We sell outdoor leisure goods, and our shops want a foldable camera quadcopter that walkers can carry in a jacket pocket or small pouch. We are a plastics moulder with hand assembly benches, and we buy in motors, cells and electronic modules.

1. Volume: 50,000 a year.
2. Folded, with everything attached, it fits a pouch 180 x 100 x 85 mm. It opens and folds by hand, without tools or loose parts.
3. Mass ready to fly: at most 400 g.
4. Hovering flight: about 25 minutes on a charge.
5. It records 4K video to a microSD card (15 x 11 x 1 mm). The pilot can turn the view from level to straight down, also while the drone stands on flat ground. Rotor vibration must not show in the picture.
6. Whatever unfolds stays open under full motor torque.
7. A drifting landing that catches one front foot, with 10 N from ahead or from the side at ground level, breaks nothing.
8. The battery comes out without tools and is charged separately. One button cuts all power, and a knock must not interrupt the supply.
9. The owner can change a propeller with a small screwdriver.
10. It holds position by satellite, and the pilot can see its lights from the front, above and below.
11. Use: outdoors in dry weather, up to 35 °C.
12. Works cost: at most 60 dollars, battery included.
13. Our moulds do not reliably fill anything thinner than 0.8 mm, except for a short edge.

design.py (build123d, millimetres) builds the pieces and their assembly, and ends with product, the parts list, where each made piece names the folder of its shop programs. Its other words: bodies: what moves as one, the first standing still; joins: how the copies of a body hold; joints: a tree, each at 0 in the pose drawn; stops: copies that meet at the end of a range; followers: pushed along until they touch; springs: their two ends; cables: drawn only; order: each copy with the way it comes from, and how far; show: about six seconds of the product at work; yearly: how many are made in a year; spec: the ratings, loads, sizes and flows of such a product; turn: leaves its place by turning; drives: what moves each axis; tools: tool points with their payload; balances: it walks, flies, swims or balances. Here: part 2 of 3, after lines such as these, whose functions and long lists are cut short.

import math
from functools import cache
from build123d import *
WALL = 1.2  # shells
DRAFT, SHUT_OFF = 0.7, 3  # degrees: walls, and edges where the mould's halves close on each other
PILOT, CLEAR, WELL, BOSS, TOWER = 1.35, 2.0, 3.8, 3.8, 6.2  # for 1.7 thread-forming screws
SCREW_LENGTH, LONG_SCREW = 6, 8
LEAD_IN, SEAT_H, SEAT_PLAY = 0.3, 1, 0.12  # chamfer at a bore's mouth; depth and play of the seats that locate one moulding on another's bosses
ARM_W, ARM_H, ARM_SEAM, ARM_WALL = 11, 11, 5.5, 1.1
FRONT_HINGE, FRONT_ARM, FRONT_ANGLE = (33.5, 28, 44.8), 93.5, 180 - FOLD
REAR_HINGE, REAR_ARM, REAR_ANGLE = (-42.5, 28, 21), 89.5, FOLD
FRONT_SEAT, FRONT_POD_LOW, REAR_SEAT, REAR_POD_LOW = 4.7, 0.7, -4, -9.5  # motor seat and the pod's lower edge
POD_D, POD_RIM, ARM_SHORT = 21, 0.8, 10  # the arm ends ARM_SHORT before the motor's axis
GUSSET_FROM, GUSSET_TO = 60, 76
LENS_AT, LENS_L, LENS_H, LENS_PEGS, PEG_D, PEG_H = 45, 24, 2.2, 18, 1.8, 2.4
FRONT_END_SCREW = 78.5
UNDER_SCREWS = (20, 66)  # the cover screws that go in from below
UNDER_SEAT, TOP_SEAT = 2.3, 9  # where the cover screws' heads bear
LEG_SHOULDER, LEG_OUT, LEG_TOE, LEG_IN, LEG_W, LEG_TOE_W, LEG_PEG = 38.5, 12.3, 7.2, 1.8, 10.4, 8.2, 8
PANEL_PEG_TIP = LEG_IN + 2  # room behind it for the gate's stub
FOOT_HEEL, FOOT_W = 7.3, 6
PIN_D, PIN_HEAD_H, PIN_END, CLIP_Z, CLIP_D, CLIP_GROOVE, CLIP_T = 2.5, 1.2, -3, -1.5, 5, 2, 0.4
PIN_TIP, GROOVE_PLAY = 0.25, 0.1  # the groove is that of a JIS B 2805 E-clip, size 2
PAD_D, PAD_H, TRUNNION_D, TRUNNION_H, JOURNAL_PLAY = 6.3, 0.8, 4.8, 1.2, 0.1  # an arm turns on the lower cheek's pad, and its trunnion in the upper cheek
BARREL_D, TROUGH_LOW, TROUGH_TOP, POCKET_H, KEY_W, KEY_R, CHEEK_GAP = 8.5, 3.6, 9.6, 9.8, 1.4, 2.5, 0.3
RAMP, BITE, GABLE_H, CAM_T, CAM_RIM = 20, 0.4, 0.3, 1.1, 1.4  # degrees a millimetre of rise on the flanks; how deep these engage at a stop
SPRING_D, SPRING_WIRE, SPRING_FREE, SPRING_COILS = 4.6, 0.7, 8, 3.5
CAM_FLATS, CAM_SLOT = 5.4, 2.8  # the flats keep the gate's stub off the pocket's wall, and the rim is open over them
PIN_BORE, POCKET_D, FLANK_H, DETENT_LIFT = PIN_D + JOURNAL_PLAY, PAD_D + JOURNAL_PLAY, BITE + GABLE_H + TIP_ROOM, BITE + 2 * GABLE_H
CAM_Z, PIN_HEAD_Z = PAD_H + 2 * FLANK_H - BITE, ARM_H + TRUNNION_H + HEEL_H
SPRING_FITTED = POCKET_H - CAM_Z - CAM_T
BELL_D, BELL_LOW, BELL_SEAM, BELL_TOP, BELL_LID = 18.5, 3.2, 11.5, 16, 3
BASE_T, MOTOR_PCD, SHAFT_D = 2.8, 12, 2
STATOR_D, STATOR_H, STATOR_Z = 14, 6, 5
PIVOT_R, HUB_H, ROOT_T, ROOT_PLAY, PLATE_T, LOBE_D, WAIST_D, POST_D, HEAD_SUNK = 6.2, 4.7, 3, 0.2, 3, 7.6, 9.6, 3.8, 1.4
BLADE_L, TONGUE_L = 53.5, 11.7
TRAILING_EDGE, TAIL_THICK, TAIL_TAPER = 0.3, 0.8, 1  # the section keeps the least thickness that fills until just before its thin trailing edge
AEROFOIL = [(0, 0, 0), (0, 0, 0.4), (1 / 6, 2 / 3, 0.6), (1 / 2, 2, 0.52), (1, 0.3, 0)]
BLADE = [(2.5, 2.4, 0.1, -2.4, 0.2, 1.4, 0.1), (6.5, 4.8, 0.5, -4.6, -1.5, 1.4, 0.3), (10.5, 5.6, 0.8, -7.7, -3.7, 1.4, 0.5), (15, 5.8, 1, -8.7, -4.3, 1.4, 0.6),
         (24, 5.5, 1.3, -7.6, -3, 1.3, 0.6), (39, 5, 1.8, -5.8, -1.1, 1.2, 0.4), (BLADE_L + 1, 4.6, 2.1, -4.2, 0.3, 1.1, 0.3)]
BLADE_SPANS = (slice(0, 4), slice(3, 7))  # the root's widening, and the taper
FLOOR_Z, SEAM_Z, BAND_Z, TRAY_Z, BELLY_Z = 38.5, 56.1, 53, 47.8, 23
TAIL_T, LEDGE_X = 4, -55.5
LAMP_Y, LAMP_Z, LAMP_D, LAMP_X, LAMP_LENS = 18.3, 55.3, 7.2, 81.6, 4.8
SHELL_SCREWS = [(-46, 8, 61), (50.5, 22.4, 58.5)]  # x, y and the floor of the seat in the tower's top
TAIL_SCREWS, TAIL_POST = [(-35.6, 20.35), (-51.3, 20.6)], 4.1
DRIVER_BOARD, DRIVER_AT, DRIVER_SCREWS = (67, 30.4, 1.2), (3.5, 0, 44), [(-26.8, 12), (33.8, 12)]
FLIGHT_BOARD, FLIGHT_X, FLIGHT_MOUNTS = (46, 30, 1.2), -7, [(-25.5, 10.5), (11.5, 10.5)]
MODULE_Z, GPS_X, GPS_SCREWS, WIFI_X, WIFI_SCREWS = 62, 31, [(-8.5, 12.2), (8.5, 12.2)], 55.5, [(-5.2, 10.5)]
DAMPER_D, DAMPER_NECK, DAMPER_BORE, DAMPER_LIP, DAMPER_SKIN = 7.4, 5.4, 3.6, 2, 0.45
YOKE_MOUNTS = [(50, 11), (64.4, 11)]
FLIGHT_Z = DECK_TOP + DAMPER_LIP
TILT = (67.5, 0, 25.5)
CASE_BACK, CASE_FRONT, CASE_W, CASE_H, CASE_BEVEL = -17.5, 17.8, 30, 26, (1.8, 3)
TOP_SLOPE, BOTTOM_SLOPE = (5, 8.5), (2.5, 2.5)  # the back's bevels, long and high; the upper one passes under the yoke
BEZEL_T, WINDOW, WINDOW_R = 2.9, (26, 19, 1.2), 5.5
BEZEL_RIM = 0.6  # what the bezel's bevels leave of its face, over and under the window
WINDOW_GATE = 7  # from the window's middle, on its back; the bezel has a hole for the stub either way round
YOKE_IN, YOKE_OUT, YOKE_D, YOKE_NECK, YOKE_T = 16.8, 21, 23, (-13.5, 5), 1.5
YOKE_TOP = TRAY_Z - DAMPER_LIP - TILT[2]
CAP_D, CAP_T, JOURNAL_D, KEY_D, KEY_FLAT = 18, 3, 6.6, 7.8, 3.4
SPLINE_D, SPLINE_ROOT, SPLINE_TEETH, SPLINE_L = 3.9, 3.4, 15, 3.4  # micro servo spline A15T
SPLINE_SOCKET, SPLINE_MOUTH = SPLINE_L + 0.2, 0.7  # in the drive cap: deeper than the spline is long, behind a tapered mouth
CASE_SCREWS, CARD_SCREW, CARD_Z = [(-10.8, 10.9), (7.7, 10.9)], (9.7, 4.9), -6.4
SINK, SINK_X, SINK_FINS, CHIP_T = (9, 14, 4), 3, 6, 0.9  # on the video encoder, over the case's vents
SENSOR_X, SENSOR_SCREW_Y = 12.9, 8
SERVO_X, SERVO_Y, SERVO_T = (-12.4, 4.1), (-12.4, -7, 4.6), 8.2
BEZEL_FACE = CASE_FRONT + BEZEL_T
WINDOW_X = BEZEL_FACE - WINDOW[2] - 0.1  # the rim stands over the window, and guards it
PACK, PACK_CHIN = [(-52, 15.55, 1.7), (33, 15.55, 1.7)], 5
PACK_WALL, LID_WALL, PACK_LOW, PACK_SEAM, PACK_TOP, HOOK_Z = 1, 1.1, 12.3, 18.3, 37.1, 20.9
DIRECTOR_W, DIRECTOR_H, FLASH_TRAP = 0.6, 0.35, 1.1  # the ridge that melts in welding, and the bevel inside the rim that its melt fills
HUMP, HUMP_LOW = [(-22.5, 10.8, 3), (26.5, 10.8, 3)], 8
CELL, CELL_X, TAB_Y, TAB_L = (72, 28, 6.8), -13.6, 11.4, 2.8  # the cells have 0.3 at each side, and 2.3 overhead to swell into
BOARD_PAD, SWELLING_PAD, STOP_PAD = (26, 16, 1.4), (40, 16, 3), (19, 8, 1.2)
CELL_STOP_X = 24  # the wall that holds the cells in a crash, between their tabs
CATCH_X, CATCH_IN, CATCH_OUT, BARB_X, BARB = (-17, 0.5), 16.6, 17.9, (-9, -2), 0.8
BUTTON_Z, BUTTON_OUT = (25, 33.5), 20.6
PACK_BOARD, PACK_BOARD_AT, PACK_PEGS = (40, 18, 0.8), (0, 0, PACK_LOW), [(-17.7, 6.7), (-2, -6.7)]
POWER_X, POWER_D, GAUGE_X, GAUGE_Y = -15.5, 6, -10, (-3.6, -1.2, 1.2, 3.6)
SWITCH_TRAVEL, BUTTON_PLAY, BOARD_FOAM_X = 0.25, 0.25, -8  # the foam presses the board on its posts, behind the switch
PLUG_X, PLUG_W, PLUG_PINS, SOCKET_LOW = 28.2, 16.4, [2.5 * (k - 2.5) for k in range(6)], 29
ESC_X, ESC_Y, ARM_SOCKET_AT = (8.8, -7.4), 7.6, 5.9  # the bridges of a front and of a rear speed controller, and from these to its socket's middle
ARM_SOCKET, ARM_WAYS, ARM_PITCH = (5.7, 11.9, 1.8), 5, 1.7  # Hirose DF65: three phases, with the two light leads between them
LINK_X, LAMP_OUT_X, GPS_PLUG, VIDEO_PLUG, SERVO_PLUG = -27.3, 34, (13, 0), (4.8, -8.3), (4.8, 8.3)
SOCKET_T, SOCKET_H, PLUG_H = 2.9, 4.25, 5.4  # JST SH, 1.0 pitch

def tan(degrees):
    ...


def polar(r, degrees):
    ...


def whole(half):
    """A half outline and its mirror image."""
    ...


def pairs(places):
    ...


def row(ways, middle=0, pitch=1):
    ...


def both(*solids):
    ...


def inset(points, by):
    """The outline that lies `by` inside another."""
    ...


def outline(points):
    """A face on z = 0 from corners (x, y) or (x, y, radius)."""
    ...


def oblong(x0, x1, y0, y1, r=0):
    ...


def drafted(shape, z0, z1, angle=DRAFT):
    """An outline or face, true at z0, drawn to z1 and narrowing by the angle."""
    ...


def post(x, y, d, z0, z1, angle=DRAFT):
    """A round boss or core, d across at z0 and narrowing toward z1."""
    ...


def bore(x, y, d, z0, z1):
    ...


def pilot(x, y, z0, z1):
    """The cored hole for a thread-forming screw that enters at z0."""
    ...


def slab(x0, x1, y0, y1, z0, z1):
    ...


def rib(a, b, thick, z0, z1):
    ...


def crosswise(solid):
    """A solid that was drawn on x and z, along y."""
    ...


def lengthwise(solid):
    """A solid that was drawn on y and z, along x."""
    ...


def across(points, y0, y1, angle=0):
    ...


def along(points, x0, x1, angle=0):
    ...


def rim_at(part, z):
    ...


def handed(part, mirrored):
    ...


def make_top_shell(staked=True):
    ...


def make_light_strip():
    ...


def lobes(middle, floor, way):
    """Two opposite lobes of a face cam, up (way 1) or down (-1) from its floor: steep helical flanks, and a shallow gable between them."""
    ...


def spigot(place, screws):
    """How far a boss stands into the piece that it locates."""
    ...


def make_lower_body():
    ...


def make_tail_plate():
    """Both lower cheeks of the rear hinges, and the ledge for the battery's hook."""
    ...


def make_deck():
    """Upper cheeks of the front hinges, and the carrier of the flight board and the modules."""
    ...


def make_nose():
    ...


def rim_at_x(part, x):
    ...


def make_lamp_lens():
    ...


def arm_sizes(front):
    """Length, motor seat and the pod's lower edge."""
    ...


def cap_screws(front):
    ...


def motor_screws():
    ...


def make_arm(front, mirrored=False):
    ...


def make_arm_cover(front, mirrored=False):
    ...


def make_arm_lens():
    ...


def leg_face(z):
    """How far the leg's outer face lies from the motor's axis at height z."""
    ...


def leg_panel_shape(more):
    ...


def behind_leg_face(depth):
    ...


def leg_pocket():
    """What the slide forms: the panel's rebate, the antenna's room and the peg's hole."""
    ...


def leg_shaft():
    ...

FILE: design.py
def make_leg():
    """Stands on z = 0 under the motor's axis."""
    top = FRONT_HINGE[2] + FRONT_POD_LOW
    with BuildPart() as leg:
        add(across([(LEG_IN + 0.5, 0), (LEG_TOE, 0), (LEG_OUT, LEG_SHOULDER), (9, top - WALL), (LEG_IN, top - WALL)], -8, 8))
        add(along([(-LEG_TOE_W / 2, 0), (LEG_TOE_W / 2, 0), (LEG_W / 2, top), (-LEG_W / 2, top)], -5, 20), mode=Mode.INTERSECT)
        chamfer([e for e in leg.edges() if e.length > 30], 0.5)
        add(post(0, 0, POD_D - 0.1, top, top - WALL, 3))
        add(post(0, 0, POD_D - 2.75, top, top + 1, 3) - [post(x, y, BOSS + 0.85, top, top + 2, -3) for x, y in cap_screws(True)])  # spigot
        add([rib((-5, y), (LEG_IN + 0.6, y), 1.6, top - 0.5, top - 10) - across([(-5.2, top - WALL), (LEG_IN + 1, top - 10.2), (-6, top - 10.2)], -9, 9) for y in (-3.3, 3.3)])  # gussets
        add([*leg_pocket(), leg_shaft(), *(bore(x, y, CLEAR, top - 2, top + 1) for x, y in cap_screws(True))], mode=Mode.SUBTRACT)
    return leg.part


def make_leg_panel():
    with BuildPart() as panel:
        add(along(leg_panel_shape(0), 0, 30))
        add(behind_leg_face(0.05), mode=Mode.INTERSECT)
        add(behind_leg_face(1.05), mode=Mode.SUBTRACT)
        add(lengthwise(bore(0, LEG_PEG, PEG_D + 0.2, PANEL_PEG_TIP, leg_face(LEG_PEG) - 0.6)))
        chamfer(rim_at_x(panel.part, PANEL_PEG_TIP), 0.3)
    return panel.part


def foot_plan(under=0):
    tail = outline(oblong(GUSSET_TO - 1.3 - REAR_ARM + under, 0, -ARM_W / 2 + 0.2 + under, ARM_W / 2 - 0.2 - under))
    return (Face(Wire.make_circle(POD_D / 2 - 0.08 - under)) + tail).face()


def make_foot():
    """Stands on z = 0 under the motor's axis, on a toe at each side."""
    top = REAR_HINGE[2] + REAR_POD_LOW
    with BuildPart() as foot:
        add(drafted(foot_plan(), top, 0))
        add(drafted(foot_plan(1.6), top - WALL, -1, -DRAFT), mode=Mode.SUBTRACT)
        add([across([(side * FOOT_W / 2, -0.1), (side * (FOOT_W / 2 + 0.6), 3.5), (side * 7, FOOT_HEEL), (side * 20, FOOT_HEEL), (side * 20, -0.1)], -20, 20) for side in (1, -1)], mode=Mode.SUBTRACT)
        add([bore(x, y, WELL, top - WALL, 0) for x, y in cap_screws(False)], mode=Mode.SUBTRACT)
        add([bore(x, y, CLEAR, top - 2, top + 1) for x, y in cap_screws(False)], mode=Mode.SUBTRACT)
    return foot.part


def make_hinge_cam():
    """Slides on the two keys in the arm's pocket, and its lobes ride over the cheek's. Its rim grips the spring's end coil, so both stay in the arm."""
    top = CAM_T + CAM_RIM
    with BuildPart() as cam:
        add([bore(0, 0, POCKET_D, 0, top), *lobes(0, 0, -1)])
        with BuildSketch():
            Circle(POCKET_D / 2 - 0.14)
            Rectangle(CAM_FLATS, POCKET_D, mode=Mode.INTERSECT)
            Circle(PIN_D / 2 + 0.1, mode=Mode.SUBTRACT)
        extrude(amount=top, both=True, mode=Mode.INTERSECT)
        chamfer(rim_at(cam.part, top), 0.15)
        add([post(0, 0, SPRING_D, CAM_T, top + 0.1, -4), slab(-5, 5, -CAM_SLOT / 2, CAM_SLOT / 2, CAM_T, top + 0.1)], mode=Mode.SUBTRACT)
        add(both(drafted(oblong(-KEY_W / 2 - 0.13, KEY_W / 2 + 0.13, KEY_R - 0.3, 5), -1, top + 0.1, 0)), mode=Mode.SUBTRACT)
    return cam.part


def make_hinge_pin():
    """Its head bears on z = 0, and its shank points down."""
    r, groove, end, head = PIN_D / 2, CLIP_Z - PIN_HEAD_Z, PIN_END - PIN_HEAD_Z, TRUNNION_D / 2
    with BuildPart() as pin:
        with BuildSketch(Plane.XZ):
            Polygon((0, end), (r - PIN_TIP, end), (r, end + PIN_TIP), (r, 0), (head, 0), (head, PIN_HEAD_H - LEAD_IN), (head - LEAD_IN, PIN_HEAD_H), (0, PIN_HEAD_H), align=None)
            with Locations((CLIP_GROOVE / 2, groove - CLIP_T)):
                Rectangle(1, CLIP_T + GROOVE_PLAY, align=(Align.MIN, Align.MIN), mode=Mode.SUBTRACT)
        revolve(axis=Axis.Z)
    return pin.part


def make_hinge_spring():
    with BuildPart() as spring:
        with BuildSketch():
            Circle(SPRING_D / 2)
            Circle(SPRING_D / 2 - SPRING_WIRE, mode=Mode.SUBTRACT)
        extrude(amount=SPRING_FITTED)
    return spring.part


# ---------------------------------------------------------------- propellers

def hub_plan():
    with BuildSketch() as plan:
        Circle(WAIST_D / 2)
        with Locations((PIVOT_R, 0), (-PIVOT_R, 0)):
            Circle(LOBE_D / 2)
        lean = math.degrees(math.asin((WAIST_D - LOBE_D) / 2 / PIVOT_R))
        a, b = polar(WAIST_D / 2, 90 - lean), Vector(PIVOT_R, 0) + polar(LOBE_D / 2, 90 - lean)
        Polygon(*whole([(b.X, b.Y), (a.X, a.Y), (-a.X, a.Y), (-b.X, b.Y)]), align=None)
    return plan.face()


def make_hub():
    plate_z = HUB_H - 1.6
    with BuildPart() as hub:
        add(drafted(hub_plan(), plate_z, HUB_H, 2))
        add([post(x, 0, 5.8, plate_z + 0.1, 0, 2) for x in (-PIVOT_R, 0, PIVOT_R)])
        add(rib((-PIVOT_R, 0), (PIVOT_R, 0), 3, plate_z + 0.1, 0))
        with Locations((PIVOT_R, 0, HUB_H), (-PIVOT_R, 0, HUB_H)):  # the blades' posts
            Cylinder(POST_D / 2, ROOT_T + ROOT_PLAY, align=(Align.CENTER, Align.CENTER, Align.MIN))
        chamfer(rim_at(hub.part, HUB_H + ROOT_T + ROOT_PLAY), 0.2)
        add([bore(0, 0, SHAFT_D + 0.1, -1, 9), *(bore(x, 0, 1.8, -1, 9) for x in (-PIVOT_R, PIVOT_R))], mode=Mode.SUBTRACT)
    return hub.part


def make_hub_plate():
    with BuildPart() as plate:
        add(drafted(hub_plan(), 0, PLATE_T, 2))
        fillet(rim_at(plate.part, PLATE_T), 0.7)
        with Locations((0, 0, PLATE_T)):
            Hole(SHAFT_D / 2)
        with Locations((PIVOT_R, 0, PLATE_T), (-PIVOT_R, 0, PLATE_T)):
            CounterBoreHole(0.9, 1.75, HEAD_SUNK)
    return plate.part


def blade_line(station, side):
    """The aerofoil's control points, and then its trailing edge: on the blade's back (side 1), its face (-1) or the line between them (0)."""
    x, lead, lead_z, trail, trail_z, thick, camber = station
    nose, edge = Vector(x, lead, lead_z), Vector(x, trail, trail_z)
    way = (edge - nose).normalized()
    points = [nose + (edge - nose - way * TAIL_TAPER) * t + Vector(0, 0, camber * arch + side * (thick * swell if t < 1 else TAIL_THICK / 2 / abs(way.Y))) for t, arch, swell in AEROFOIL]
    return [*points, edge + Vector(0, 0, side * TRAILING_EDGE / 2)]


def blade_section(station):
    (*back, top), (*face, low) = blade_line(station, 1), blade_line(station, -1)
    return Wire([Edge.make_bezier(*back), *Wire.make_polygon([back[-1], top, low, face[-1]], close=False).edges(), Edge.make_bezier(*face[::-1])])


def blade_root():
    r = LOBE_D / 2
    return [(-r, -r, r), (TONGUE_L, -r + 0.6, r - 0.3), (TONGUE_L, r + 0.6, r - 0.3), (-r, r, r - 0.45)]


@cache
def make_blade(mirrored=False):
    """Turns anticlockwise seen from above, or clockwise if mirrored; the pivot is the z axis."""
    with BuildPart() as blade:
        add([Solid.make_loft([blade_section(station) for station in BLADE[span]]) for span in BLADE_SPANS])
        add(drafted([(0, -15), (BLADE_L, -15), (BLADE_L, 15), (0, 15)], -9, 9, 0), mode=Mode.INTERSECT)
        for y, side in ((BLADE[-1][1] + 0.1, 1), (BLADE[-1][3] - 0.2, -1)):  # rounded tip corners
            add(slab(BLADE_L - 1.6, BLADE_L + 1, y - side * 1.6, y + side * 2, -5, 5) - bore(BLADE_L - 1.6, y - side * 1.6, 3.3, -6, 6), mode=Mode.SUBTRACT)
        root = drafted(blade_root(), -ROOT_T / 2, ROOT_T / 2, 0)
        add(root.fillet(0.4, rim_at(root, ROOT_T / 2)))
        Hole(POST_D / 2 + 0.1)
    return handed(blade.part, mirrored)


# ---------------------------------------------------------------- camera

def case_section(under=0):
    w, h, lean = CASE_W / 2, CASE_H / 2, (CASE_H / 2 - CASE_BEVEL[1]) * tan(DRAFT)
    half = [(w - CASE_BEVEL[0], h), (w - lean, h - CASE_BEVEL[1]), (w, 0)]
    right = whole(half)
    return inset([*right, *((-y, z) for y, z in reversed(right))], under)


def case_form(under, slope=TOP_SLOPE):
    """The upper half of the case, or the room in it."""
    h, (long, high) = CASE_H / 2, slope
    plan = drafted(inset(oblong(CASE_BACK, CASE_FRONT, -CASE_W, CASE_W), under), -under, h + 1)
    back = across(inset([(CASE_BACK - long, -9), (CASE_BACK - long, h - 2 * high), (CASE_BACK + 2 * long, h + high), (30, h + high), (30, -9)], under), -20, 20)
    return (along(case_section(under), -30, 30) & plan & back).solid()


def lower_form(under):
    return case_form(under, BOTTOM_SLOPE).mirror(Plane.XY)


def case_openings():
    """Each opening on the seam: the two journals, the lens and the bezel's bosses."""
    return [crosswise(bore(0, 0, JOURNAL_D + 0.25, -40, 40)), along([(-4.8, -5), (4.8, -5), (5.1, 0), (4.8, 5), (-4.8, 5), (-5.1, 0)], CASE_FRONT - 2, 50), *(lengthwise(bore(y, 0, BOSS + 0.3, CASE_FRONT - 2, 50)) for y in (-SENSOR_SCREW_Y, SENSOR_SCREW_Y))]


def card_slot():
    """For a microSD card, with a notch in which a fingertip pushes it in. It lies below the hull, and is wholly free once the battery is out."""
    z, inner = CARD_Z - 1, CASE_BACK + 1.6
    return along(oblong(-3.8, 3.8, z - 2.2, z + 2.2, 1.6), inner, inner - 30).fuse(slab(inner - 30, inner, -6, 6, z - 0.85, z + 0.85))


def sensor_stops():
    return [drafted(oblong(SENSOR_X, CASE_FRONT - 0.8, y - 0.6, y + 0.6), CASE_H / 2 - 0.8, 5.6, 0.55) for y in (-7, 7)]


def make_camera_top():
    root = CASE_H / 2 - WALL + 0.4
    with BuildPart() as case:
        add(case_form(0))
        add(drafted(oblong(-8, 10.4, -11.4, 11.4, 1.5), CASE_H / 2 - 0.2, CASE_H / 2 + 0.8, 15))
        for room in (*case_openings(), case_form(WALL)):
            add(room, mode=Mode.SUBTRACT)
        # air outlets in the back, bosses and the servo's cradle
        add([slab(CASE_BACK + 1.4, CASE_BACK + 3.6, y - 0.7, y + 0.7, 4, CASE_H) for y in row(6, pitch=3)], mode=Mode.SUBTRACT)
        inside = [*(post(x, y, BOSS + 0.3, root, 0) for x, y in pairs(CASE_SCREWS)),
                  *(web for (x, y), end in zip(CASE_SCREWS, ((-12, 0), (0, 5))) for web in both(rib((x, y), (x + end[0], y + end[1]), 2, root, 0.5))),
                  *(rib((SERVO_X[0] - 1, y), (SERVO_X[1] + 1, y), 1.2, root, SERVO_T / 2) for y in (-4.5, 2)),
                  *(rib((x, -5.1), (x, 2.6), 1.3, root, 0) for x in (SERVO_X[0] - 0.6, SERVO_X[1] + 0.6)), rib((-9, SERVO_Y[2] + 0.6), (-1, SERVO_Y[2] + 0.6), 1.3, root, 1.5)]
        add([*sensor_stops(), *((solid & case_form(0.5)).solid() for solid in inside)])
        add([pilot(x, y, -0.1, SCREW_LENGTH) for x, y in pairs(CASE_SCREWS)], mode=Mode.SUBTRACT)
    return case.part


def case_well(x, y):
    return post(x, y, WELL - 0.2, -WALL, -CASE_H / 2 - 1, -0.55)


def make_camera_bottom():
    root = WALL - CASE_H / 2 - 0.4
    with BuildPart() as case:
        add(lower_form(0))
        add([lower_form(WALL), *case_openings(), card_slot()], mode=Mode.SUBTRACT)
        # air inlets under the heat sink, bosses, and rests for servo and card socket
        add([drafted(oblong(SINK_X - 5.5, SINK_X + 4, y - 0.7, y + 0.7, 0.5), -CASE_H, root + 1, 0) for y in row(SINK_FINS - 1, pitch=SINK[1] / SINK_FINS + 0.3)], mode=Mode.SUBTRACT)
        add([stop.mirror(Plane.XY) for stop in sensor_stops()])
        add([(post(x, y, TOWER, 0, root, -DRAFT) & lower_form(0.5)).solid() for x, y in pairs(CASE_SCREWS)])
        add([post(x, y, BOSS + 0.1, root, CARD_Z) for x, y in pairs([CARD_SCREW])])
        add([rib((-6, -10), (3, -10), 1.2, root, -SERVO_T / 2), rib((-12, -5), (-12, 5), 1.1, root, CARD_Z - 1.9)])
        add([pilot(x, y, CARD_Z + 0.1, CARD_Z - SCREW_LENGTH + 0.25) for x, y in pairs([CARD_SCREW])], mode=Mode.SUBTRACT)
        for x, y in pairs(CASE_SCREWS):
            add([case_well(x, y), bore(x, y, CLEAR, 1, -2)], mode=Mode.SUBTRACT)
    return case.part


def window_shape(more=0):
    return oblong(-WINDOW[0] / 2 - more, WINDOW[0] / 2 + more, -WINDOW[1] / 2 - more, WINDOW[1] / 2 + more, WINDOW_R + more)


def make_bezel():
    section = [p for p in case_section() if abs(p[1]) > 1]
    with BuildPart() as bezel:
        add(along(section, CASE_FRONT, BEZEL_FACE, 2))
        chamfer(rim_at_x(bezel.part, BEZEL_FACE), 1.3)
        add(across(whole([(CASE_FRONT, CASE_H / 2 + BEZEL_RIM), (BEZEL_FACE, WINDOW[1] / 2 + BEZEL_RIM)]), -CASE_W, CASE_W), mode=Mode.INTERSECT)
        add(along(inset(section, 1.7), CASE_FRONT - 1, WINDOW_X - 1, 5), mode=Mode.SUBTRACT)
        add(along(window_shape(0.1), WINDOW_X, BEZEL_FACE + 1, -DRAFT), mode=Mode.SUBTRACT)
        add([lengthwise(post(y, 0, BOSS + 0.1, WINDOW_X - 0.7, SENSOR_X)) for y in (-SENSOR_SCREW_Y, SENSOR_SCREW_Y)])
        add([lengthwise(bore(0, z, 2.4, 0, 30)) for z in (-WINDOW_GATE, WINDOW_GATE)], mode=Mode.SUBTRACT)
        add([lengthwise(bore(0, 0, 8.2, 0, 30)), *(lengthwise(bore(y, 0, PILOT, 0, SENSOR_X + SCREW_LENGTH - 0.3)) for y in (-SENSOR_SCREW_Y, SENSOR_SCREW_Y))], mode=Mode.SUBTRACT)
    return bezel.part


def make_window():
    with BuildPart() as window:
        with BuildSketch():
            RectangleRounded(WINDOW[0], WINDOW[1], WINDOW_R)
        extrude(amount=WINDOW[2])
    return window.part


def yoke_gap():
    """The room between the yoke's arms."""
    low = YOKE_TOP - YOKE_T
    return along([(-YOKE_IN - 28 * tan(0.55), -40), (YOKE_IN + 28 * tan(0.55), -40), (YOKE_IN - (low + 12) * tan(0.55), low), (-YOKE_IN + (low + 12) * tan(0.55), low)], -60, 60)


def yoke_grooves():
    """The way for the leads, and a pocket that cores the neck."""
    return [drafted(oblong(-6.8, 2.5, YOKE_IN - 1, YOKE_OUT - 1.3), YOKE_TOP + 1, KEY_D / 2 + 1.4), drafted(oblong(-12, -8.1, YOKE_IN + 0.9, YOKE_OUT - 1.5), YOKE_TOP + 1, 15)]


def key_shape(d):
    return (Face(Wire.make_circle(d / 2)) - outline(oblong(-5, 5, -6, -KEY_FLAT + (KEY_D - d) / 2))).face()


def make_yoke():
    with BuildSketch() as side:
        Circle(YOKE_D / 2)
        Polygon((YOKE_NECK[0] + 3, 0), (YOKE_NECK[1], 0), (YOKE_NECK[1], YOKE_TOP + 2), (YOKE_NECK[0], YOKE_TOP + 2), (YOKE_NECK[0], 14), (YOKE_NECK[0] + 3, 11), align=None)
        fillet(side.vertices().filter_by_position(Axis.Y, 4, 10.5), 3)
    with BuildPart() as yoke:
        arm = drafted(side.face(), YOKE_IN - 1, YOKE_OUT, 1)
        add(both(crosswise(arm.chamfer(0.8, None, [e for e in rim_at(arm, YOKE_OUT) if e.center().Y < YOKE_TOP + 1]))))
        add(slab(-20, 20, -30, 30, YOKE_TOP, 40), mode=Mode.SUBTRACT)
        add(slab(*YOKE_NECK, -YOKE_IN, YOKE_IN, YOKE_TOP - YOKE_T, YOKE_TOP))
        add(yoke_gap(), mode=Mode.SUBTRACT)
        add(both(crosswise(post(0, 0, CAP_D - 3, YOKE_OUT + 0.1, YOKE_IN + 1.5, 2)), crosswise(drafted(key_shape(KEY_D + 0.1), 10, 30, 0)), *yoke_grooves()), mode=Mode.SUBTRACT)
        add(slab(-1.3, 1.3, YOKE_IN - 1, YOKE_IN + 2, 0, KEY_D / 2 + 2), mode=Mode.SUBTRACT)  # leads are laid through this slit with their plugs on
        add(both(*(slab(x - 0.9, x + 0.9, YOKE_OUT - 0.3, 30, 15, 17) for x in (-9, 1.9))), mode=Mode.SUBTRACT)
        # ears and posts for the dampers
        (x, y), top = YOKE_MOUNTS[0], YOKE_TOP + WALL + 2 * DAMPER_LIP
        add(both(drafted(oblong(x - TILT[0] - 3.5, YOKE_NECK[0] + 4, y - 3.5, y + 3.5, 3), YOKE_TOP, YOKE_TOP - YOKE_T)))
        for x, y in pairs(YOKE_MOUNTS):
            add(post(x - TILT[0], y, DAMPER_BORE + 0.05, YOKE_TOP - 0.5, top))
            add(pilot(x - TILT[0], y, top + 0.1, YOKE_TOP - 2), mode=Mode.SUBTRACT)
    return yoke.part


def spline_shape(more=0):
    return [tuple(polar(((SPLINE_ROOT if k % 2 else SPLINE_D) + more) / 2, 180 * k / SPLINE_TEETH))[:2] for k in range(2 * SPLINE_TEETH)]


def make_pivot_cap(slotted):
    """Bears on the yoke at z = 0. The plain one takes the servo's spline, and the slotted one passes the camera's leads."""
    seat, shoulder, tip = (y - YOKE_OUT for y in (YOKE_IN + 1.5, CASE_W / 2 + 0.4, 0.2 - SERVO_Y[0]))
    with BuildPart() as cap:
        add(post(0, 0, CAP_D, 0, CAP_T, 2))
        chamfer(rim_at(cap.part, CAP_T), 0.9)
        # spigot
        add(post(0, 0, CAP_D - 3, -0.1, CAP_T - WALL, 5), mode=Mode.SUBTRACT)
        add([drafted(key_shape(KEY_D + 0.5), CAP_T - 1, seat, 1), drafted(key_shape(KEY_D), seat, shoulder, 0), post(0, 0, JOURNAL_D + 0.05, shoulder, tip)])
        chamfer(rim_at(cap.part, tip), 0.3)
        if slotted:
            add([post(0, 0, SPLINE_D, tip - 0.1, CAP_T - WALL), drafted(oblong(-1.4, 1.4, 0, 5), tip - 0.1, CAP_T - WALL)], mode=Mode.SUBTRACT)
        else:
            add([drafted(spline_shape(-0.03), tip - 1, tip + SPLINE_SOCKET, 0), post(0, 0, SPLINE_ROOT - 0.2, tip + SPLINE_SOCKET, CAP_T - WALL, 1)], mode=Mode.SUBTRACT)
            add(post(0, 0, SPLINE_D + 0.6, tip - 0.1, tip + SPLINE_MOUTH, 18), mode=Mode.SUBTRACT)
    return cap.part


# ---------------------------------------------------------------- battery

def catch():
    """A spring arm on the battery's flank, with its ribbed button and the barb that rests on the bay's roof."""
    top = FLOOR_Z + 2.4
    blade = across([(CATCH_X[0], PACK_SEAM - WALL), (CATCH_X[1], PACK_SEAM - WALL), (CATCH_X[1] - 1.2, BUTTON_Z[1] + 0.4), (BARB_X[1] + 0.1, BUTTON_Z[1] + 0.4), (BARB_X[1], top), (BARB_X[0], top),
                    (BARB_X[0] - 0.1, BUTTON_Z[1] + 0.4), (CATCH_X[0] + 1.2, BUTTON_Z[1] + 0.4)], 10, 30)
    section = [(CATCH_IN - 0.1, PACK_SEAM - WALL), (CATCH_OUT, PACK_SEAM - WALL), (CATCH_OUT, FLOOR_Z + 0.1), (CATCH_OUT + BARB, FLOOR_Z + 0.1), (CATCH_OUT + BARB, FLOOR_Z + 0.5), (CATCH_OUT - 0.2, top), (CATCH_IN + 0.15, top)]
    button = across([(CATCH_X[0] + 0.6, BUTTON_Z[0], 0.8), (CATCH_X[1] - 0.6, BUTTON_Z[0], 0.8), (CATCH_X[1] - 1.4, BUTTON_Z[1], 0.8), (CATCH_X[0] + 1.4, BUTTON_Z[1], 0.8)], CATCH_OUT - 0.2, BUTTON_OUT, 3)
    ribs = [across(oblong(x - 0.7, x + 0.7, BUTTON_Z[0] + 0.6, BUTTON_Z[1] - 0.6), BUTTON_OUT - 0.2, BUTTON_OUT + 0.6, 10) for x in (-13.5, -10, -6.5, -3)]
    return (blade & along(section, -30, 10)).solid().fuse(button, *ribs, slab(*CATCH_X, PACK[0][1] - 0.6, CATCH_OUT, PACK_SEAM - WALL, PACK_SEAM)).clean()


def pack_chin(under=0):
    """What the bevel takes off the battery's front lower edge."""
    x = PACK[1][0] - PACK_CHIN - 1.4 * under
    return across([(x - 1, PACK_LOW - 1), (x + 11, PACK_LOW + 11), (x + 11, PACK_LOW - 1)], -20, 20)


def pack_rooms(under=PACK_WALL):
    return [drafted(inset(whole(PACK), under), PACK_SEAM + 0.1, PACK_LOW + under, 0.55) - pack_chin(under), drafted(inset(whole(HUMP), under), PACK_LOW + 2, HUMP_LOW + under, 2)]


def pack_tongues():
    """At both ends of the tray, they locate the lid for welding."""
    plug = drafted(inset(whole(PACK), PACK_WALL - 0.3), PACK_LOW + 0.7, PACK_SEAM, 0).fuse(drafted(inset(whole(PACK), LID_WALL + 0.05), PACK_SEAM, PACK_SEAM + 1.5, 3))
    return plug - [drafted(oblong(PACK[0][0] + 2.3, PACK[1][0] - 2.3, -20, 20), PACK_LOW, PACK_SEAM + 2, -0.55), pack_chin(0.5)]


def cell_stop():
    """Stands before the cells, between their tabs; a fin braces it to the tray's front, and carries the socket."""
    floor, half = HUMP_LOW + 0.7, STOP_PAD[1] / 2 + 0.2
    return [rib((CELL_STOP_X, -half), (CELL_STOP_X, half), 1.5, floor, SOCKET_LOW), rib((CELL_STOP_X, 0), (HUMP[1][0] - 0.6, 0), 1.5, floor, PACK_LOW + 1),
            rib((CELL_STOP_X, 0), (PLUG_X + 2.9, 0), 1.4, PACK_LOW + 0.7, SOCKET_LOW) - pack_chin(0.5)]


def make_battery_tray():
    bx, _, bz = PACK_BOARD_AT
    floor, board_z = HUMP_LOW + PACK_WALL, bz - PACK_BOARD[2]
    with BuildPart() as tray:
        add(drafted(whole(PACK), PACK_SEAM, PACK_LOW, 0.55))
        fillet(rim_at(tray.part, PACK_LOW), 1.2)
        add(pack_chin(), mode=Mode.SUBTRACT)
        hump = drafted(whole(HUMP), PACK_LOW + 0.5, HUMP_LOW, 2)
        add(hump.fillet(1.2, rim_at(hump, HUMP_LOW)))
        add(pack_rooms(), mode=Mode.SUBTRACT)
        add([*both(catch()), *pack_tongues().solids(), *cell_stop()])
        add(both(rib((PLUG_X - 0.6, 7.2), (PLUG_X + 2.8, 7.2), 1.4, PACK_LOW + 0.7, SOCKET_LOW) - pack_chin(0.5)))  # carry the socket
        for x, y in PACK_PEGS:
            add([post(bx + x, y, 3.6, floor - 0.3, board_z), bore(bx + x, y, PEG_D, board_z, bz)])
            add(post(bx + x, -y, 2.6, floor - 0.3, board_z))
        add([bore(POWER_X, 0, POWER_D + 0.4, 0, floor + 1), *(bore(GAUGE_X, y, 1.3, 0, floor + 1) for y in GAUGE_Y)], mode=Mode.SUBTRACT)
    return tray.part


def under_hook():
    return drafted(oblong(LEDGE_X - 2, PACK[0][0] + 0.6, -8, 8, 0.5), HOOK_Z, PACK_SEAM - 1, 0)


def make_battery_lid(welded=True):
    roof, side = PACK_TOP - LID_WALL, PLUG_W / 2 + 0.65
    with BuildPart() as lid:
        add(drafted(whole(PACK), PACK_SEAM, PACK_TOP, 0.55))
        fillet(rim_at(lid.part, PACK_TOP), 0.8)
        add([drafted(oblong(LEDGE_X - 2, PACK[0][0] + 0.6, -8, 8, 0.5), HOOK_Z, HOOK_Z + 1.6, 3), drafted(oblong(PACK[0][0] - 0.3, PACK[0][0] + 0.6, -7.5, 7.5), HOOK_Z, PACK_SEAM, 3)])  # hook
        add(drafted(inset(whole(PACK), LID_WALL), PACK_SEAM - 0.1, roof, 0.55), mode=Mode.SUBTRACT)
        add(both(rib((PLUG_X - 2.4, side), (PACK[1][0] - 0.8, side), 1.2, roof + 0.3, SOCKET_LOW + 3)))
        add([rib((CELL_STOP_X, -7.3), (CELL_STOP_X, 7.3), 1.2, roof + 0.3, SOCKET_LOW + 0.3), *both(rib((CELL_STOP_X, 5), (PLUG_X - 2.85, 5), 1.1, roof + 0.3, SOCKET_LOW + 0.8))])  # holds the top cell
        add(slab(PLUG_X - 2.4, PLUG_X + 2.6, PLUG_PINS[0] - 1, PLUG_PINS[-1] + 1, roof - 1, PACK_TOP + 1), mode=Mode.SUBTRACT)
        if not welded:
            outer, inner = (inset(whole(PACK), (LID_WALL + way * DIRECTOR_W) / 2) for way in (-1, 1))
            add(drafted(outer, PACK_SEAM, PACK_SEAM - DIRECTOR_H, 38) - drafted(inner, PACK_SEAM, PACK_SEAM - DIRECTOR_H, -38))
            add(drafted(inner, PACK_SEAM, PACK_SEAM + FLASH_TRAP, 15), mode=Mode.SUBTRACT)
    return lid.part


def make_power_button():
    with BuildPart() as button:
        add([post(0, 0, POWER_D, 0, 0.1 - PACK_WALL, 2), post(0, 0, POWER_D + 2, 0, 1, 2)])  # just under flush, so that a thumb which clicks the pack in passes over it
        fillet(rim_at(button.part, 0.1 - PACK_WALL), 0.3)
        add(post(0, 0, 3.4, 1 - BUTTON_PLAY, 2, -10), mode=Mode.SUBTRACT)  # clears the switch's plunger; the rim stops on the switch's case
    return button.part

# ---------------------------------------------------------------- boards

def bare_board(size, corner, holes):
    with BuildPart() as board:
        with BuildSketch():
            RectangleRounded(size[0], size[1], corner)
            for x, y, d in holes:
                with Locations((x, y)):
                    Circle(d / 2, mode=Mode.SUBTRACT)
        extrude(amount=size[2])
    return board.part


LIGHT_BOARD = (26, 5.6, 0.8)
DRIVER_HOLES = [(x - DRIVER_AT[0], y, 2.2) for x, y in pairs(DRIVER_SCREWS)]
FLIGHT_HOLES = [(x - FLIGHT_X, y, DAMPER_NECK) for x, y in pairs(FLIGHT_MOUNTS)]
LIGHT_HOLES = [(side * LENS_PEGS / 2, 0, PEG_D + 0.2) for side in (1, -1)]
PACK_HOLES = [(x, -y, PEG_D + 0.2) for x, y in PACK_PEGS]


def make_driver_board():
    return bare_board(DRIVER_BOARD, 2, DRIVER_HOLES)


def make_flight_board():
    return bare_board(FLIGHT_BOARD, 3, FLIGHT_HOLES)


def make_light_board():
    return bare_board(LIGHT_BOARD, 1, LIGHT_HOLES)


def make_battery_board():
    return bare_board(PACK_BOARD, 2, PACK_HOLES)


# ---------------------------------------------------------------- bought parts

def make_screw(d, length, head_d, head_h, point):
    """A cross-recessed pan head screw: it bears on z = 0, and its shank points down."""
    with BuildPart() as screw:
        with BuildSketch(Plane.XZ):
            Polygon((0, -length), (max(d / 2 - point * 0.5, 0.15), -length), (d / 2, point - length), (d / 2, 0), (head_d / 2, 0), (head_d / 2, head_h * 0.5), (head_d * 0.34, head_h), (0, head_h), align=None)
        revolve(axis=Axis.Z)
        with BuildSketch(Plane.XY.offset(head_h)):
            Rectangle(d * 1.05, d * 0.26)
            Rectangle(d * 0.26, d * 1.05)
        extrude(amount=-head_h * 0.65, mode=Mode.SUBTRACT)
    return screw.part


def make_hinge_clip():
    """An E-clip, open toward +x."""
    with BuildPart() as clip:
        with BuildSketch():
            Circle(CLIP_D / 2)
            Circle(CLIP_GROOVE / 2, mode=Mode.SUBTRACT)
            Rectangle(CLIP_D, CLIP_GROOVE * 0.86, align=(Align.MIN, Align.CENTER), mode=Mode.SUBTRACT)
        extrude(amount=CLIP_T)
    return clip.part


def make_motor_base():
    with BuildPart() as base:
        with BuildSketch():
            Rectangle(BELL_D, 3.6, rotation=45)
            Rectangle(BELL_D, 3.6, rotation=-45)
            Circle(4.6)
            Circle(BELL_D / 2 - 0.05, mode=Mode.INTERSECT)
            with Locations(*motor_screws()):
                Circle(1, mode=Mode.SUBTRACT)
        extrude(amount=BASE_T)
        add(bore(0, 0, 6.4, 0, STATOR_Z + STATOR_H + 0.5))  # bearing tube
        add([bore(0, 0, 5, -1, 2.5), bore(0, 0, 4, 0, 20), bore(0, 0, 5, 9, 20)], mode=Mode.SUBTRACT)
    return base.part


def make_motor_stator():
    with BuildPart() as stator:
        with BuildSketch(Plane.XY.offset(STATOR_Z)):
            Circle(STATOR_D / 2)
            Circle(STATOR_D / 2 - 0.6, mode=Mode.SUBTRACT)
            with PolarLocations(STATOR_D / 2, 9, 20):
                Rectangle(2, 1, mode=Mode.SUBTRACT)
            with PolarLocations(5.1, 9):
                Rectangle(3, 1.4)
            Circle(4)
            Circle(3.2, mode=Mode.SUBTRACT)
        extrude(amount=STATOR_H)
        coil = along(oblong(-1.35, 1.35, STATOR_Z - 1.1, STATOR_Z + STATOR_H + 1.1, 1.2), 4.1, 6.2)
        add([coil.rotate(Axis.Z, 40 * k) for k in range(9)])
    return stator.part


def make_motor_bearing():
    with BuildPart() as bearing:
        with BuildSketch():
            Circle(2.5)
            Circle(SHAFT_D / 2, mode=Mode.SUBTRACT)
        extrude(amount=2.5)
    return bearing.part


def make_motor_bell():
    with BuildPart() as bell:
        add(bore(0, 0, BELL_D, BELL_LOW, BELL_TOP))
        chamfer(rim_at(bell.part, BELL_TOP), 0.4)
        add([bore(0, 0, BELL_D - 1.6, 0, BELL_TOP - BELL_LID), bore(0, 0, BELL_D + 1, BELL_SEAM - 0.1, BELL_SEAM + 0.1) - bore(0, 0, BELL_D - 0.3, 0, 20)], mode=Mode.SUBTRACT)
        with BuildSketch(Plane.XY.offset(BELL_TOP)):
            with Locations(*(Rot(0, 0, angle) * Pos(5.9, 0) for angle in (60, 120, 240, 300))):
                SlotOverall(5, 3.4, rotation=90)
            with Locations((PIVOT_R, 0), (-PIVOT_R, 0)):
                Circle(0.8)
        extrude(amount=-BELL_LID, mode=Mode.SUBTRACT)
        add([bore(0, 0, SHAFT_D, -1, BELL_TOP + HUB_H - 0.3), bore(0, 0, 3, STATOR_Z + STATOR_H + 0.55, BELL_TOP - 1)])
        add(bore(0, 0, 3.6, -0.5, -0.1))  # the shaft's clip
    return bell.part


def make_motor_magnet():
    with BuildPart() as magnet:
        with BuildSketch(Plane.XY.offset(STATOR_Z - 0.5)):
            Circle(BELL_D / 2 - 0.8)
            Circle(STATOR_D / 2 + 0.2, mode=Mode.SUBTRACT)
            with PolarLocations(STATOR_D / 2 + 0.2, 12):  # twelve poles
                Rectangle(2, 0.7, mode=Mode.SUBTRACT)
        extrude(amount=STATOR_H + 1)
    return magnet.part


def make_damper():
    """A hollow bellows on each side of the panel: only its two ends touch the post, and it gives a millimetre each way."""
    bore_r, neck, rim, half, t = DAMPER_BORE / 2, DAMPER_NECK / 2, DAMPER_D / 2, WALL / 2, DAMPER_SKIN
    end = half + DAMPER_LIP
    outside = [(bore_r, end), (neck, end), (rim, end - 1.1), (rim, half), (neck, half)]
    inside = [(neck - t, half + t), (rim - t, half + t), (rim - t, end - 1.25), (neck - t / 2, end - t), (bore_r, end - t)]
    with BuildPart() as damper:
        with BuildSketch(Plane.XZ):
            with Locations((0, half)):
                Polygon(*whole(outside), *reversed(whole(inside[::-1])), align=None)
        revolve(axis=Axis.Z)
    return damper.part


def make_led():
    with BuildPart() as led:
        add([bore(0, 0, 3.8, 0, 1), bore(0, 0, 3, 1, 5.16)])
        fillet(rim_at(led.part, 5.16), 1.45)
        add([slab(x - 0.25, x + 0.25, -0.25, 0.25, -4, 0) for x in (-1.25, 1.25)])
    return led.part


def make_servo_case():
    half = SERVO_T / 2
    with BuildPart() as servo:
        add(slab(*SERVO_X, SERVO_Y[1], SERVO_Y[2], -half, half))
        add(slab(SERVO_X[0] - 2.3, SERVO_X[1] + 2.3, SERVO_Y[1] - 0.6, SERVO_Y[1] + 0.4, -half, half))  # ears
        add(across(oblong(-7.2, SERVO_X[1], -half, half, 3), SERVO_Y[0], SERVO_Y[1]))  # gear housing
    return servo.part


def make_servo_spline():
    with BuildPart() as spline:
        add(across(spline_shape(), SERVO_Y[0], SERVO_Y[0] - SPLINE_L))
    return spline.part


def make_image_sensor():
    with BuildPart() as sensor:
        add(along(oblong(-10.5, 10.5, -8.5, 8.5, 1), SENSOR_X - 0.8, SENSOR_X))
        add([along(oblong(-4.5, 4.5, -4.5, 4.5, 0.5), SENSOR_X, SENSOR_X + 3.5), lengthwise(bore(0, 0, 7.6, SENSOR_X, WINDOW_X - 0.2))])
        add([lengthwise(post(0, 0, 6, WINDOW_X - 0.1, WINDOW_X - 1.1, 55)), *(lengthwise(bore(y, 0, CLEAR, 0, 20)) for y in (-SENSOR_SCREW_Y, SENSOR_SCREW_Y))], mode=Mode.SUBTRACT)
    return sensor.part


def make_card_board():
    back = CASE_BACK + 1.7
    with BuildPart() as board:
        add([slab(back, CARD_SCREW[0] + 2.1, -7.4, 7.4, CARD_Z, CARD_Z + 0.8), slab(back, back + 14, -7, 7, CARD_Z - 1.9, CARD_Z), slab(SINK_X - 4, SINK_X + 4, -4, 4, CARD_Z - CHIP_T, CARD_Z)])
        add([slab(CASE_BACK, CASE_BACK + 15, -5.6, 5.6, CARD_Z - 1.55, CARD_Z - 0.45), *(bore(x, y, CLEAR, 0, -9) for x, y in pairs([CARD_SCREW]))], mode=Mode.SUBTRACT)  # microSD, 15 x 11 x 1
    return board.part


def make_heat_sink():
    with BuildPart() as sink:
        Box(SINK[0], SINK[1], 1, align=(Align.CENTER, Align.CENTER, Align.MIN))
        with GridLocations(0, (SINK[1] - 0.8) / (SINK_FINS - 1), 1, SINK_FINS):
            Box(SINK[0], 0.8, SINK[2], align=(Align.CENTER, Align.CENTER, Align.MIN))
    return sink.part


def make_gps_board():
    with BuildPart() as board:
        add([drafted(oblong(-12, 12, -15, 15, 2), 0, 1, 0), slab(-4, 8, -7, 7, -2.2, 0), slab(-12, -7.8, -4, 4, -2.9, 0)])
        add([bore(x, y, CLEAR, -1, 2) for x, y in pairs(GPS_SCREWS)], mode=Mode.SUBTRACT)
    return board.part


def make_gps_patch():
    with BuildPart() as patch:
        add([drafted(oblong(-9, 9, -9, 9, 2), 1, 5, 0), slab(-6.5, 6.5, -6.5, 6.5, 5, 5.1), post(1.5, 0, 2.6, 5, 5.7, 40)])
    return patch.part


def make_wifi_module():
    with BuildPart() as board:
        add([drafted(oblong(-7.5, 7.5, -13, 13, 1.5), 0, 1, 0), slab(-3.4, 6.6, -7.5, 7.5, 1, 3), slab(-7.5, -3.3, -3, 3, -2.9, 0), slab(2.7, 7.3, 8.8, 13, -2.9, 0), *(bore(-5.6, y, 2, 1, 2.3) for y in (-5, 5))])
        add([bore(x, y, CLEAR, -1, 2) for x, y in pairs(WIFI_SCREWS)], mode=Mode.SUBTRACT)
    return board.part


def make_antenna():
    with BuildPart() as strip:
        add(slab(LEG_IN + 1.4, LEG_IN + 1.9, -1.7, 1.7, 12, 33))
    return strip.part


def make_cell():
    with BuildPart() as cell:
        Box(*CELL, align=(Align.CENTER, Align.CENTER, Align.MIN))
        fillet(cell.edges().filter_by(Axis.X), 1.2)
        add(both(slab(CELL[0] / 2, CELL[0] / 2 + TAB_L, TAB_Y - 2, TAB_Y + 2, CELL[2] / 2 - 0.15, CELL[2] / 2 + 0.15)))
    return cell.part


def make_foam(size):
    with BuildPart() as foam:
        with BuildSketch():
            RectangleRounded(size[0], size[1], 2)
        extrude(amount=size[2])
    return foam.part


def make_tact_switch():
    with BuildPart() as switch:
        add(slab(-2.6, 2.6, -2.6, 2.6, 0, 0.9))
        add(bore(0, 0, 2.1, 0.6 - SWITCH_TRAVEL, 1), mode=Mode.SUBTRACT)
    return switch.part


def make_switch_plunger():
    with BuildPart() as plunger:
        add(bore(0, 0, 2, 0.6, 1.5))
    return plunger.part


def make_socket(ways):
    """JST SH: its row lies along y, and its mouth faces up."""
    with BuildPart() as socket:
        Box(SOCKET_T, ways + 2, SOCKET_H, align=(Align.CENTER, Align.CENTER, Align.MIN))
        add(make_plug(ways), mode=Mode.SUBTRACT)
    return socket.part


def make_plug(ways):
    with BuildPart() as plug:
        add([slab(-1, 1, -ways / 2 - 0.5, ways / 2 + 0.5, 1, SOCKET_H), slab(-1.4, 1.4, -ways / 2 - 1.2, ways / 2 + 1.2, SOCKET_H, PLUG_H)])
        add(both(slab(0.3, 1, ways / 2, ways / 2 + 0.8, 1, SOCKET_H)))  # keys
    return plug.part


def make_arm_socket():
    """Its plug is pressed in from above, and the leads leave it toward +x."""
    with BuildPart() as socket:
        Box(*ARM_SOCKET, align=(Align.CENTER, Align.CENTER, Align.MIN))
        add(make_arm_plug(), mode=Mode.SUBTRACT)
    return socket.part


def make_arm_plug():
    long, half, high = ARM_SOCKET[0] / 2, ARM_SOCKET[1] / 2 - 1.1, ARM_SOCKET[2]
    with BuildPart() as plug:
        add(slab(0.8 - long, long + 1, -half, half, 0.25, high))
        add(both(slab(-0.4, 1, half, half + 0.5, 0.25, high)))  # keys, which also take the leads' pull
    return plug.part


def make_battery_socket():
    with BuildPart() as socket:
        add(slab(-2.8, 3.5, -PLUG_W / 2, PLUG_W / 2, 0, PACK_TOP - LID_WALL - SOCKET_LOW))
        add([slab(-2.2, 2.6, y - 0.35, y + 0.35, 1.5, 9) for y in PLUG_PINS], mode=Mode.SUBTRACT)
    return socket.part


def make_battery_plug():
    """Soldered under the driver board, which lies on z = 0."""
    with BuildPart() as plug:
        add([slab(-3.2, 3.2, -PLUG_W / 2, PLUG_W / 2, -6.5, 0), *(slab(-1.4, 1.4, y - 0.35, y + 0.35, -12, -6.5) for y in PLUG_PINS)])
    return plug.part


# ---------------------------------------------------------------- places

class Corner:
    """One arm with its rotor. hub: the hub's angle from the nose; blade: how far the blades stand from straight; swing: where one meets the other."""

    def __init__(self, number, name, front, side, hub, blade, swing):
        self.number, self.name, self.front, self.side, self.hub, self.blade, self.swing = number, name, front, side, hub, blade, swing
        x, y, z = FRONT_HINGE if front else REAR_HINGE
        self.length, self.seat, self.low = arm_sizes(front)
        self.mirrored = front == (side < 0)
        self.clockwise = front == (side > 0)
        self.fold = side if front else -side
        self.root = Pos(x, side * y, z) * Rot(0, 0, side * (FRONT_ANGLE if front else REAR_ANGLE))
        self.motor = self.root * Pos(self.length, 0, self.seat)
        self.floor = self.root * Pos(self.length, 0, -z)
        self.bell = Pos(self.motor.position) * Rot(0, 0, hub)
        self.hubs = [self.bell * Rot(0, 0, turn) * Pos(PIVOT_R, 0, BELL_TOP + HUB_H) for turn in (0, 180)]
        self.blades = [place * Pos(0, 0, (ROOT_T + ROOT_PLAY) / 2) * Rot(0, 0, blade) for place in self.hubs]
        self.clip = Pos(x, side * y, z + CLIP_Z - CLIP_T) * Rot(0, 0, 0 if front else side * 90)
        self.port = Pos(ESC_X[not front], side * ESC_Y, DRIVER_AT[2] + DRIVER_BOARD[2]) * Rot(0, 0, 0 if front else 180) * Pos(ARM_SOCKET_AT, 0, 0)
        self.arm, self.rotor, self.cam = f"{name} arm", f"{name} rotor", f"{name} cam"
        self.piece = f"{name.capitalize()} arm"

    def point(self, u, v, z):
        return list((self.root * Pos(u, -v if self.mirrored else v, z)).position)

    def cover_screws(self):
        under = [self.root * Pos(u, 0, UNDER_SEAT) * FLIP for u in UNDER_SCREWS]
        return [*under, self.root * Pos(FRONT_END_SCREW, 0, TOP_SEAT)] if self.front else under


FLIP = Rot(180, 0, 0)
FORWARD = Rot(0, 90, 0)
CORNERS = [Corner(1, "front left", True, 1, 14, 105, (-82, 105)), Corner(2, "front right", True, -1, -39, 101, (-87, 130)), Corner(3, "rear left", False, 1, 112, -92, (-95, 105)),
           Corner(4, "rear right", False, -1, 78, -105, (-83, 130))]
CAMERA = Pos(*TILT)
CELL_Z = PACK_LOW + PACK_WALL
SWITCH = Pos(POWER_X, 0, PACK_BOARD_AT[2] - PACK_BOARD[2]) * FLIP
SHELL_SCREW_PLACES = [Pos(x, y, z - WALL) * FLIP for x, y, z in pairs(SHELL_SCREWS)]
MODULE_SCREW_PLACES = [*(Pos(GPS_X + x, y, MODULE_Z + 1) for x, y in pairs(GPS_SCREWS)), *(Pos(WIFI_X + x, y, MODULE_Z + 1) for x, y in pairs(WIFI_SCREWS))]
DRIVER_TOP, FLIGHT_TOP = DRIVER_AT[2] + DRIVER_BOARD[2], FLIGHT_Z + FLIGHT_BOARD[2]
LINK_LOW, LINK_HIGH = Pos(LINK_X, 0, DRIVER_TOP), Pos(FLIGHT_X - FLIGHT_BOARD[0] / 2 + 0.7 + SOCKET_H, 0, FLIGHT_TOP + SOCKET_T / 2) * Rot(0, -90, 0)
LAMP_PORT = Pos(LAMP_OUT_X, 0, DRIVER_TOP)
GPS_PORT, VIDEO_PORT, SERVO_PORT = (Pos(x, y, FLIGHT_TOP) for x, y in (GPS_PLUG, VIDEO_PLUG, SERVO_PLUG))
DAMPER_PLACES = [*(Pos(x, y, TRAY_Z) for x, y in pairs(YOKE_MOUNTS)), *(Pos(x, y, FLIGHT_Z) for x, y in pairs(FLIGHT_MOUNTS))]

if __name__ == "__main__":
    tapping, long_tapping, washer_screw = make_screw(1.7, SCREW_LENGTH, 3.2, 1.41, 1.36), make_screw(1.7, LONG_SCREW, 3.2, 1.41, 1.36), make_screw(1.7, 5, 6, 1.2, 1)
    motor_screw, blade_screw = make_screw(2, 4, 4, 1.6, 0.24), make_screw(1.6, 12, 3.2, 1.3, 0.19)
    pin, cam, spring, arm_lens, light_board = make_hinge_pin(), make_hinge_cam(), make_hinge_spring(), make_arm_lens(), make_light_board()
    base, stator, bearing, bell, magnet = make_motor_base(), make_motor_stator(), make_motor_bearing(), make_motor_bell(), make_motor_magnet()
    hub, hub_plate, leg, leg_panel, foot, antenna = make_hub(), make_hub_plate(), make_leg(), make_leg_panel(), make_foot(), make_antenna()
    lamp_lens, led, damper, cell, clip, arm_socket, arm_plug = make_lamp_lens(), make_led(), make_damper(), make_cell(), make_hinge_clip(), make_arm_socket(), make_arm_plug()
    front_left, front_right, rear_left, rear_right = CORNERS
    assembly = Compound(children=[
        Location() * make_lower_body(),  # Lower body-1
        Location() * make_top_shell(),  # Top shell-1
        Location() * make_light_strip(),  # Light strip-1
        Location() * make_tail_plate(),  # Tail plate-1
        Location() * make_deck(),  # Deck-1
        Location() * make_nose(),  # Nose-1
        *[Pos(LAMP_X - 2.6, side * LAMP_Y, LAMP_Z) * FORWARD * lamp_lens for side in (1, -1)],  # Lamp lens
        *[Pos(LAMP_X - 8.2, side * LAMP_Y, LAMP_Z) * FORWARD * led for side in (1, -1)],  # Nose LED
        front_left.root * make_arm(True),  # Front left arm-1
        front_right.root * make_arm(True, True),  # Front right arm-1
        rear_left.root * make_arm(False, True),  # Rear left arm-1
        rear_right.root * make_arm(False),  # Rear right arm-1
        front_left.root * make_arm_cover(True),  # Front left arm cover-1
        front_right.root * make_arm_cover(True, True),  # Front right arm cover-1
        rear_left.root * make_arm_cover(False, True),  # Rear left arm cover-1
        rear_right.root * make_arm_cover(False),  # Rear right arm cover-1
        *[c.root * Pos(LENS_AT, 0, 0) * arm_lens for c in CORNERS],  # Arm lens
        *[c.root * Pos(LENS_AT, 0, LENS_H + ARM_WALL + LIGHT_BOARD[2]) * FLIP * light_board for c in CORNERS],  # Light board
        *[c.floor * leg for c in CORNERS[:2]],  # Leg
        *[c.floor * leg_panel for c in CORNERS[:2]],  # Leg panel
        *[c.floor * antenna for c in CORNERS[:2]],  # Antenna
        *[c.floor * foot for c in CORNERS[2:]],  # Foot
        *[c.root * Pos(0, 0, PIN_HEAD_Z) * pin for c in CORNERS],  # Hinge pin
        *[c.clip * clip for c in CORNERS],  # Hinge clip
        *[c.root * Pos(0, 0, CAM_Z) * cam for c in CORNERS],  # Hinge cam
        *[c.root * Pos(0, 0, CAM_Z + CAM_T) * spring for c in CORNERS],  # Hinge spring
        *[c.motor * base for c in CORNERS],  # Motor base
        *[c.motor * stator for c in CORNERS],  # Motor stator
        *[c.motor * Pos(0, 0, z) * bearing for c in CORNERS for z in (0, 9)],  # Motor bearing
        *[c.bell * bell for c in CORNERS],  # Motor bell
        *[c.bell * magnet for c in CORNERS],  # Motor magnet ring
        *[c.bell * Pos(0, 0, BELL_TOP) * hub for c in CORNERS],  # Propeller hub
        *[c.bell * Pos(0, 0, BELL_TOP + HUB_H + ROOT_T + ROOT_PLAY) * hub_plate for c in CORNERS],  # Hub plate
        *[place * make_blade(True) for c in CORNERS if c.clockwise for place in c.blades],  # Propeller blade CW
        *[place * make_blade() for c in CORNERS if not c.clockwise for place in c.blades],  # Propeller blade CCW
        CAMERA * make_yoke(),  # Yoke-1
        CAMERA * Pos(0, -YOKE_OUT, 0) * Rot(90, 0, 0) * make_pivot_cap(False),  # Drive cap-1
        CAMERA * Pos(0, YOKE_OUT, 0) * Rot(0, 0, 180) * Rot(90, 0, 0) * make_pivot_cap(True),  # Cable cap-1
        CAMERA * make_camera_top(),  # Camera top-1
        CAMERA * make_camera_bottom(),  # Camera bottom-1
        CAMERA * make_bezel(),  # Camera bezel-1
        CAMERA * Plane.YZ.offset(WINDOW_X).location * make_window(),  # Camera window-1
        CAMERA * make_image_sensor(),  # Image sensor-1
        CAMERA * make_card_board(),  # Card board-1
        CAMERA * Pos(SINK_X, 0, CARD_Z - CHIP_T) * FLIP * make_heat_sink(),  # Heat sink-1
        CAMERA * make_servo_case(),  # Tilt servo-1
        CAMERA * make_servo_spline(),  # Tilt servo output-1
        Pos(*DRIVER_AT) * make_driver_board(),  # Motor driver board-1
        Pos(PLUG_X, 0, DRIVER_AT[2]) * make_battery_plug(),  # Battery plug-1
        *[c.port * arm_socket for c in CORNERS],  # Arm socket
        *[c.port * arm_plug for c in CORNERS],  # Arm plug
        LAMP_PORT * make_socket(4),  # Lamp socket-1
        LAMP_PORT * make_plug(4),  # Lamp plug-1
        Pos(FLIGHT_X, 0, FLIGHT_Z) * make_flight_board(),  # Flight board-1
        LINK_LOW * make_socket(8),  # Link socket-1
        LINK_LOW * make_plug(8),  # Link plug-1
        LINK_HIGH * make_socket(8),  # Link side socket-1
        LINK_HIGH * make_plug(8),  # Link side plug-1
        GPS_PORT * make_socket(6),  # GPS socket-1
        GPS_PORT * make_plug(6),  # GPS plug-1
        VIDEO_PORT * make_socket(4),  # Video socket-1
        VIDEO_PORT * make_plug(4),  # Video plug-1
        SERVO_PORT * make_socket(3),  # Servo socket-1
        SERVO_PORT * make_plug(3),  # Servo plug-1
        Pos(GPS_X, 0, MODULE_Z) * make_gps_board(),  # GPS module-1
        Pos(GPS_X, 0, MODULE_Z) * make_gps_patch(),  # GPS patch antenna-1
        Pos(WIFI_X, 0, MODULE_Z) * make_wifi_module(),  # Wi-Fi module-1
        *[place * damper for place in DAMPER_PLACES[:4]],  # Damper
        *[place * damper for place in DAMPER_PLACES[4:]],  # Board damper
        Location() * make_battery_tray(),  # Battery tray-1
        Location() * make_battery_lid(),  # Battery lid-1
        *[Pos(CELL_X, 0, CELL_Z + k * CELL[2]) * cell for k in range(3)],  # Battery cell
        Pos(BOARD_FOAM_X, 0, PACK_BOARD_AT[2] - 0.2) * make_foam(BOARD_PAD),  # Foam pad-1
        Pos(CELL_X, 0, CELL_Z + 3 * CELL[2] - 0.35) * make_foam(SWELLING_PAD),  # Swelling pad-1
        Pos(CELL_X + CELL[0] / 2 - 0.1, 0, CELL_Z + 1.5 * CELL[2]) * FORWARD * make_foam(STOP_PAD),  # Stop pad-1
        Pos(*PACK_BOARD_AT) * FLIP * make_battery_board(),  # Battery board-1
        SWITCH * make_tact_switch(),  # Power switch-1
        SWITCH * make_switch_plunger(),  # Power switch plunger-1
        Pos(POWER_X, 0, HUMP_LOW + PACK_WALL) * make_power_button(),  # Power button-1
        Pos(PLUG_X, 0, SOCKET_LOW) * make_battery_socket(),  # Battery socket-1
        *[c.motor * Pos(x, y, -WALL) * FLIP * motor_screw for c in CORNERS for x, y in motor_screws()],  # Motor screw with nylon lock patch
        *[place * Pos(0, 0, ROOT_T + ROOT_PLAY + PLATE_T - HEAD_SUNK) * blade_screw for c in CORNERS for place in c.hubs],  # Blade screw with nylon lock patch
        *[place * tapping for c in CORNERS for place in c.cover_screws()],  # Cover screw
        *[c.root * Pos(c.length + x, y, c.low - WALL) * FLIP * tapping for c in CORNERS for x, y in cap_screws(c.front)],  # Leg screw
        *[place * tapping for place in SHELL_SCREW_PLACES],  # Shell screw
        *[Pos(x, y, REAR_HINGE[2] - CHEEK_GAP - spigot((x, y), TAIL_SCREWS[0]) - WALL) * FLIP * tapping for x, y in pairs(TAIL_SCREWS)],  # Tail screw
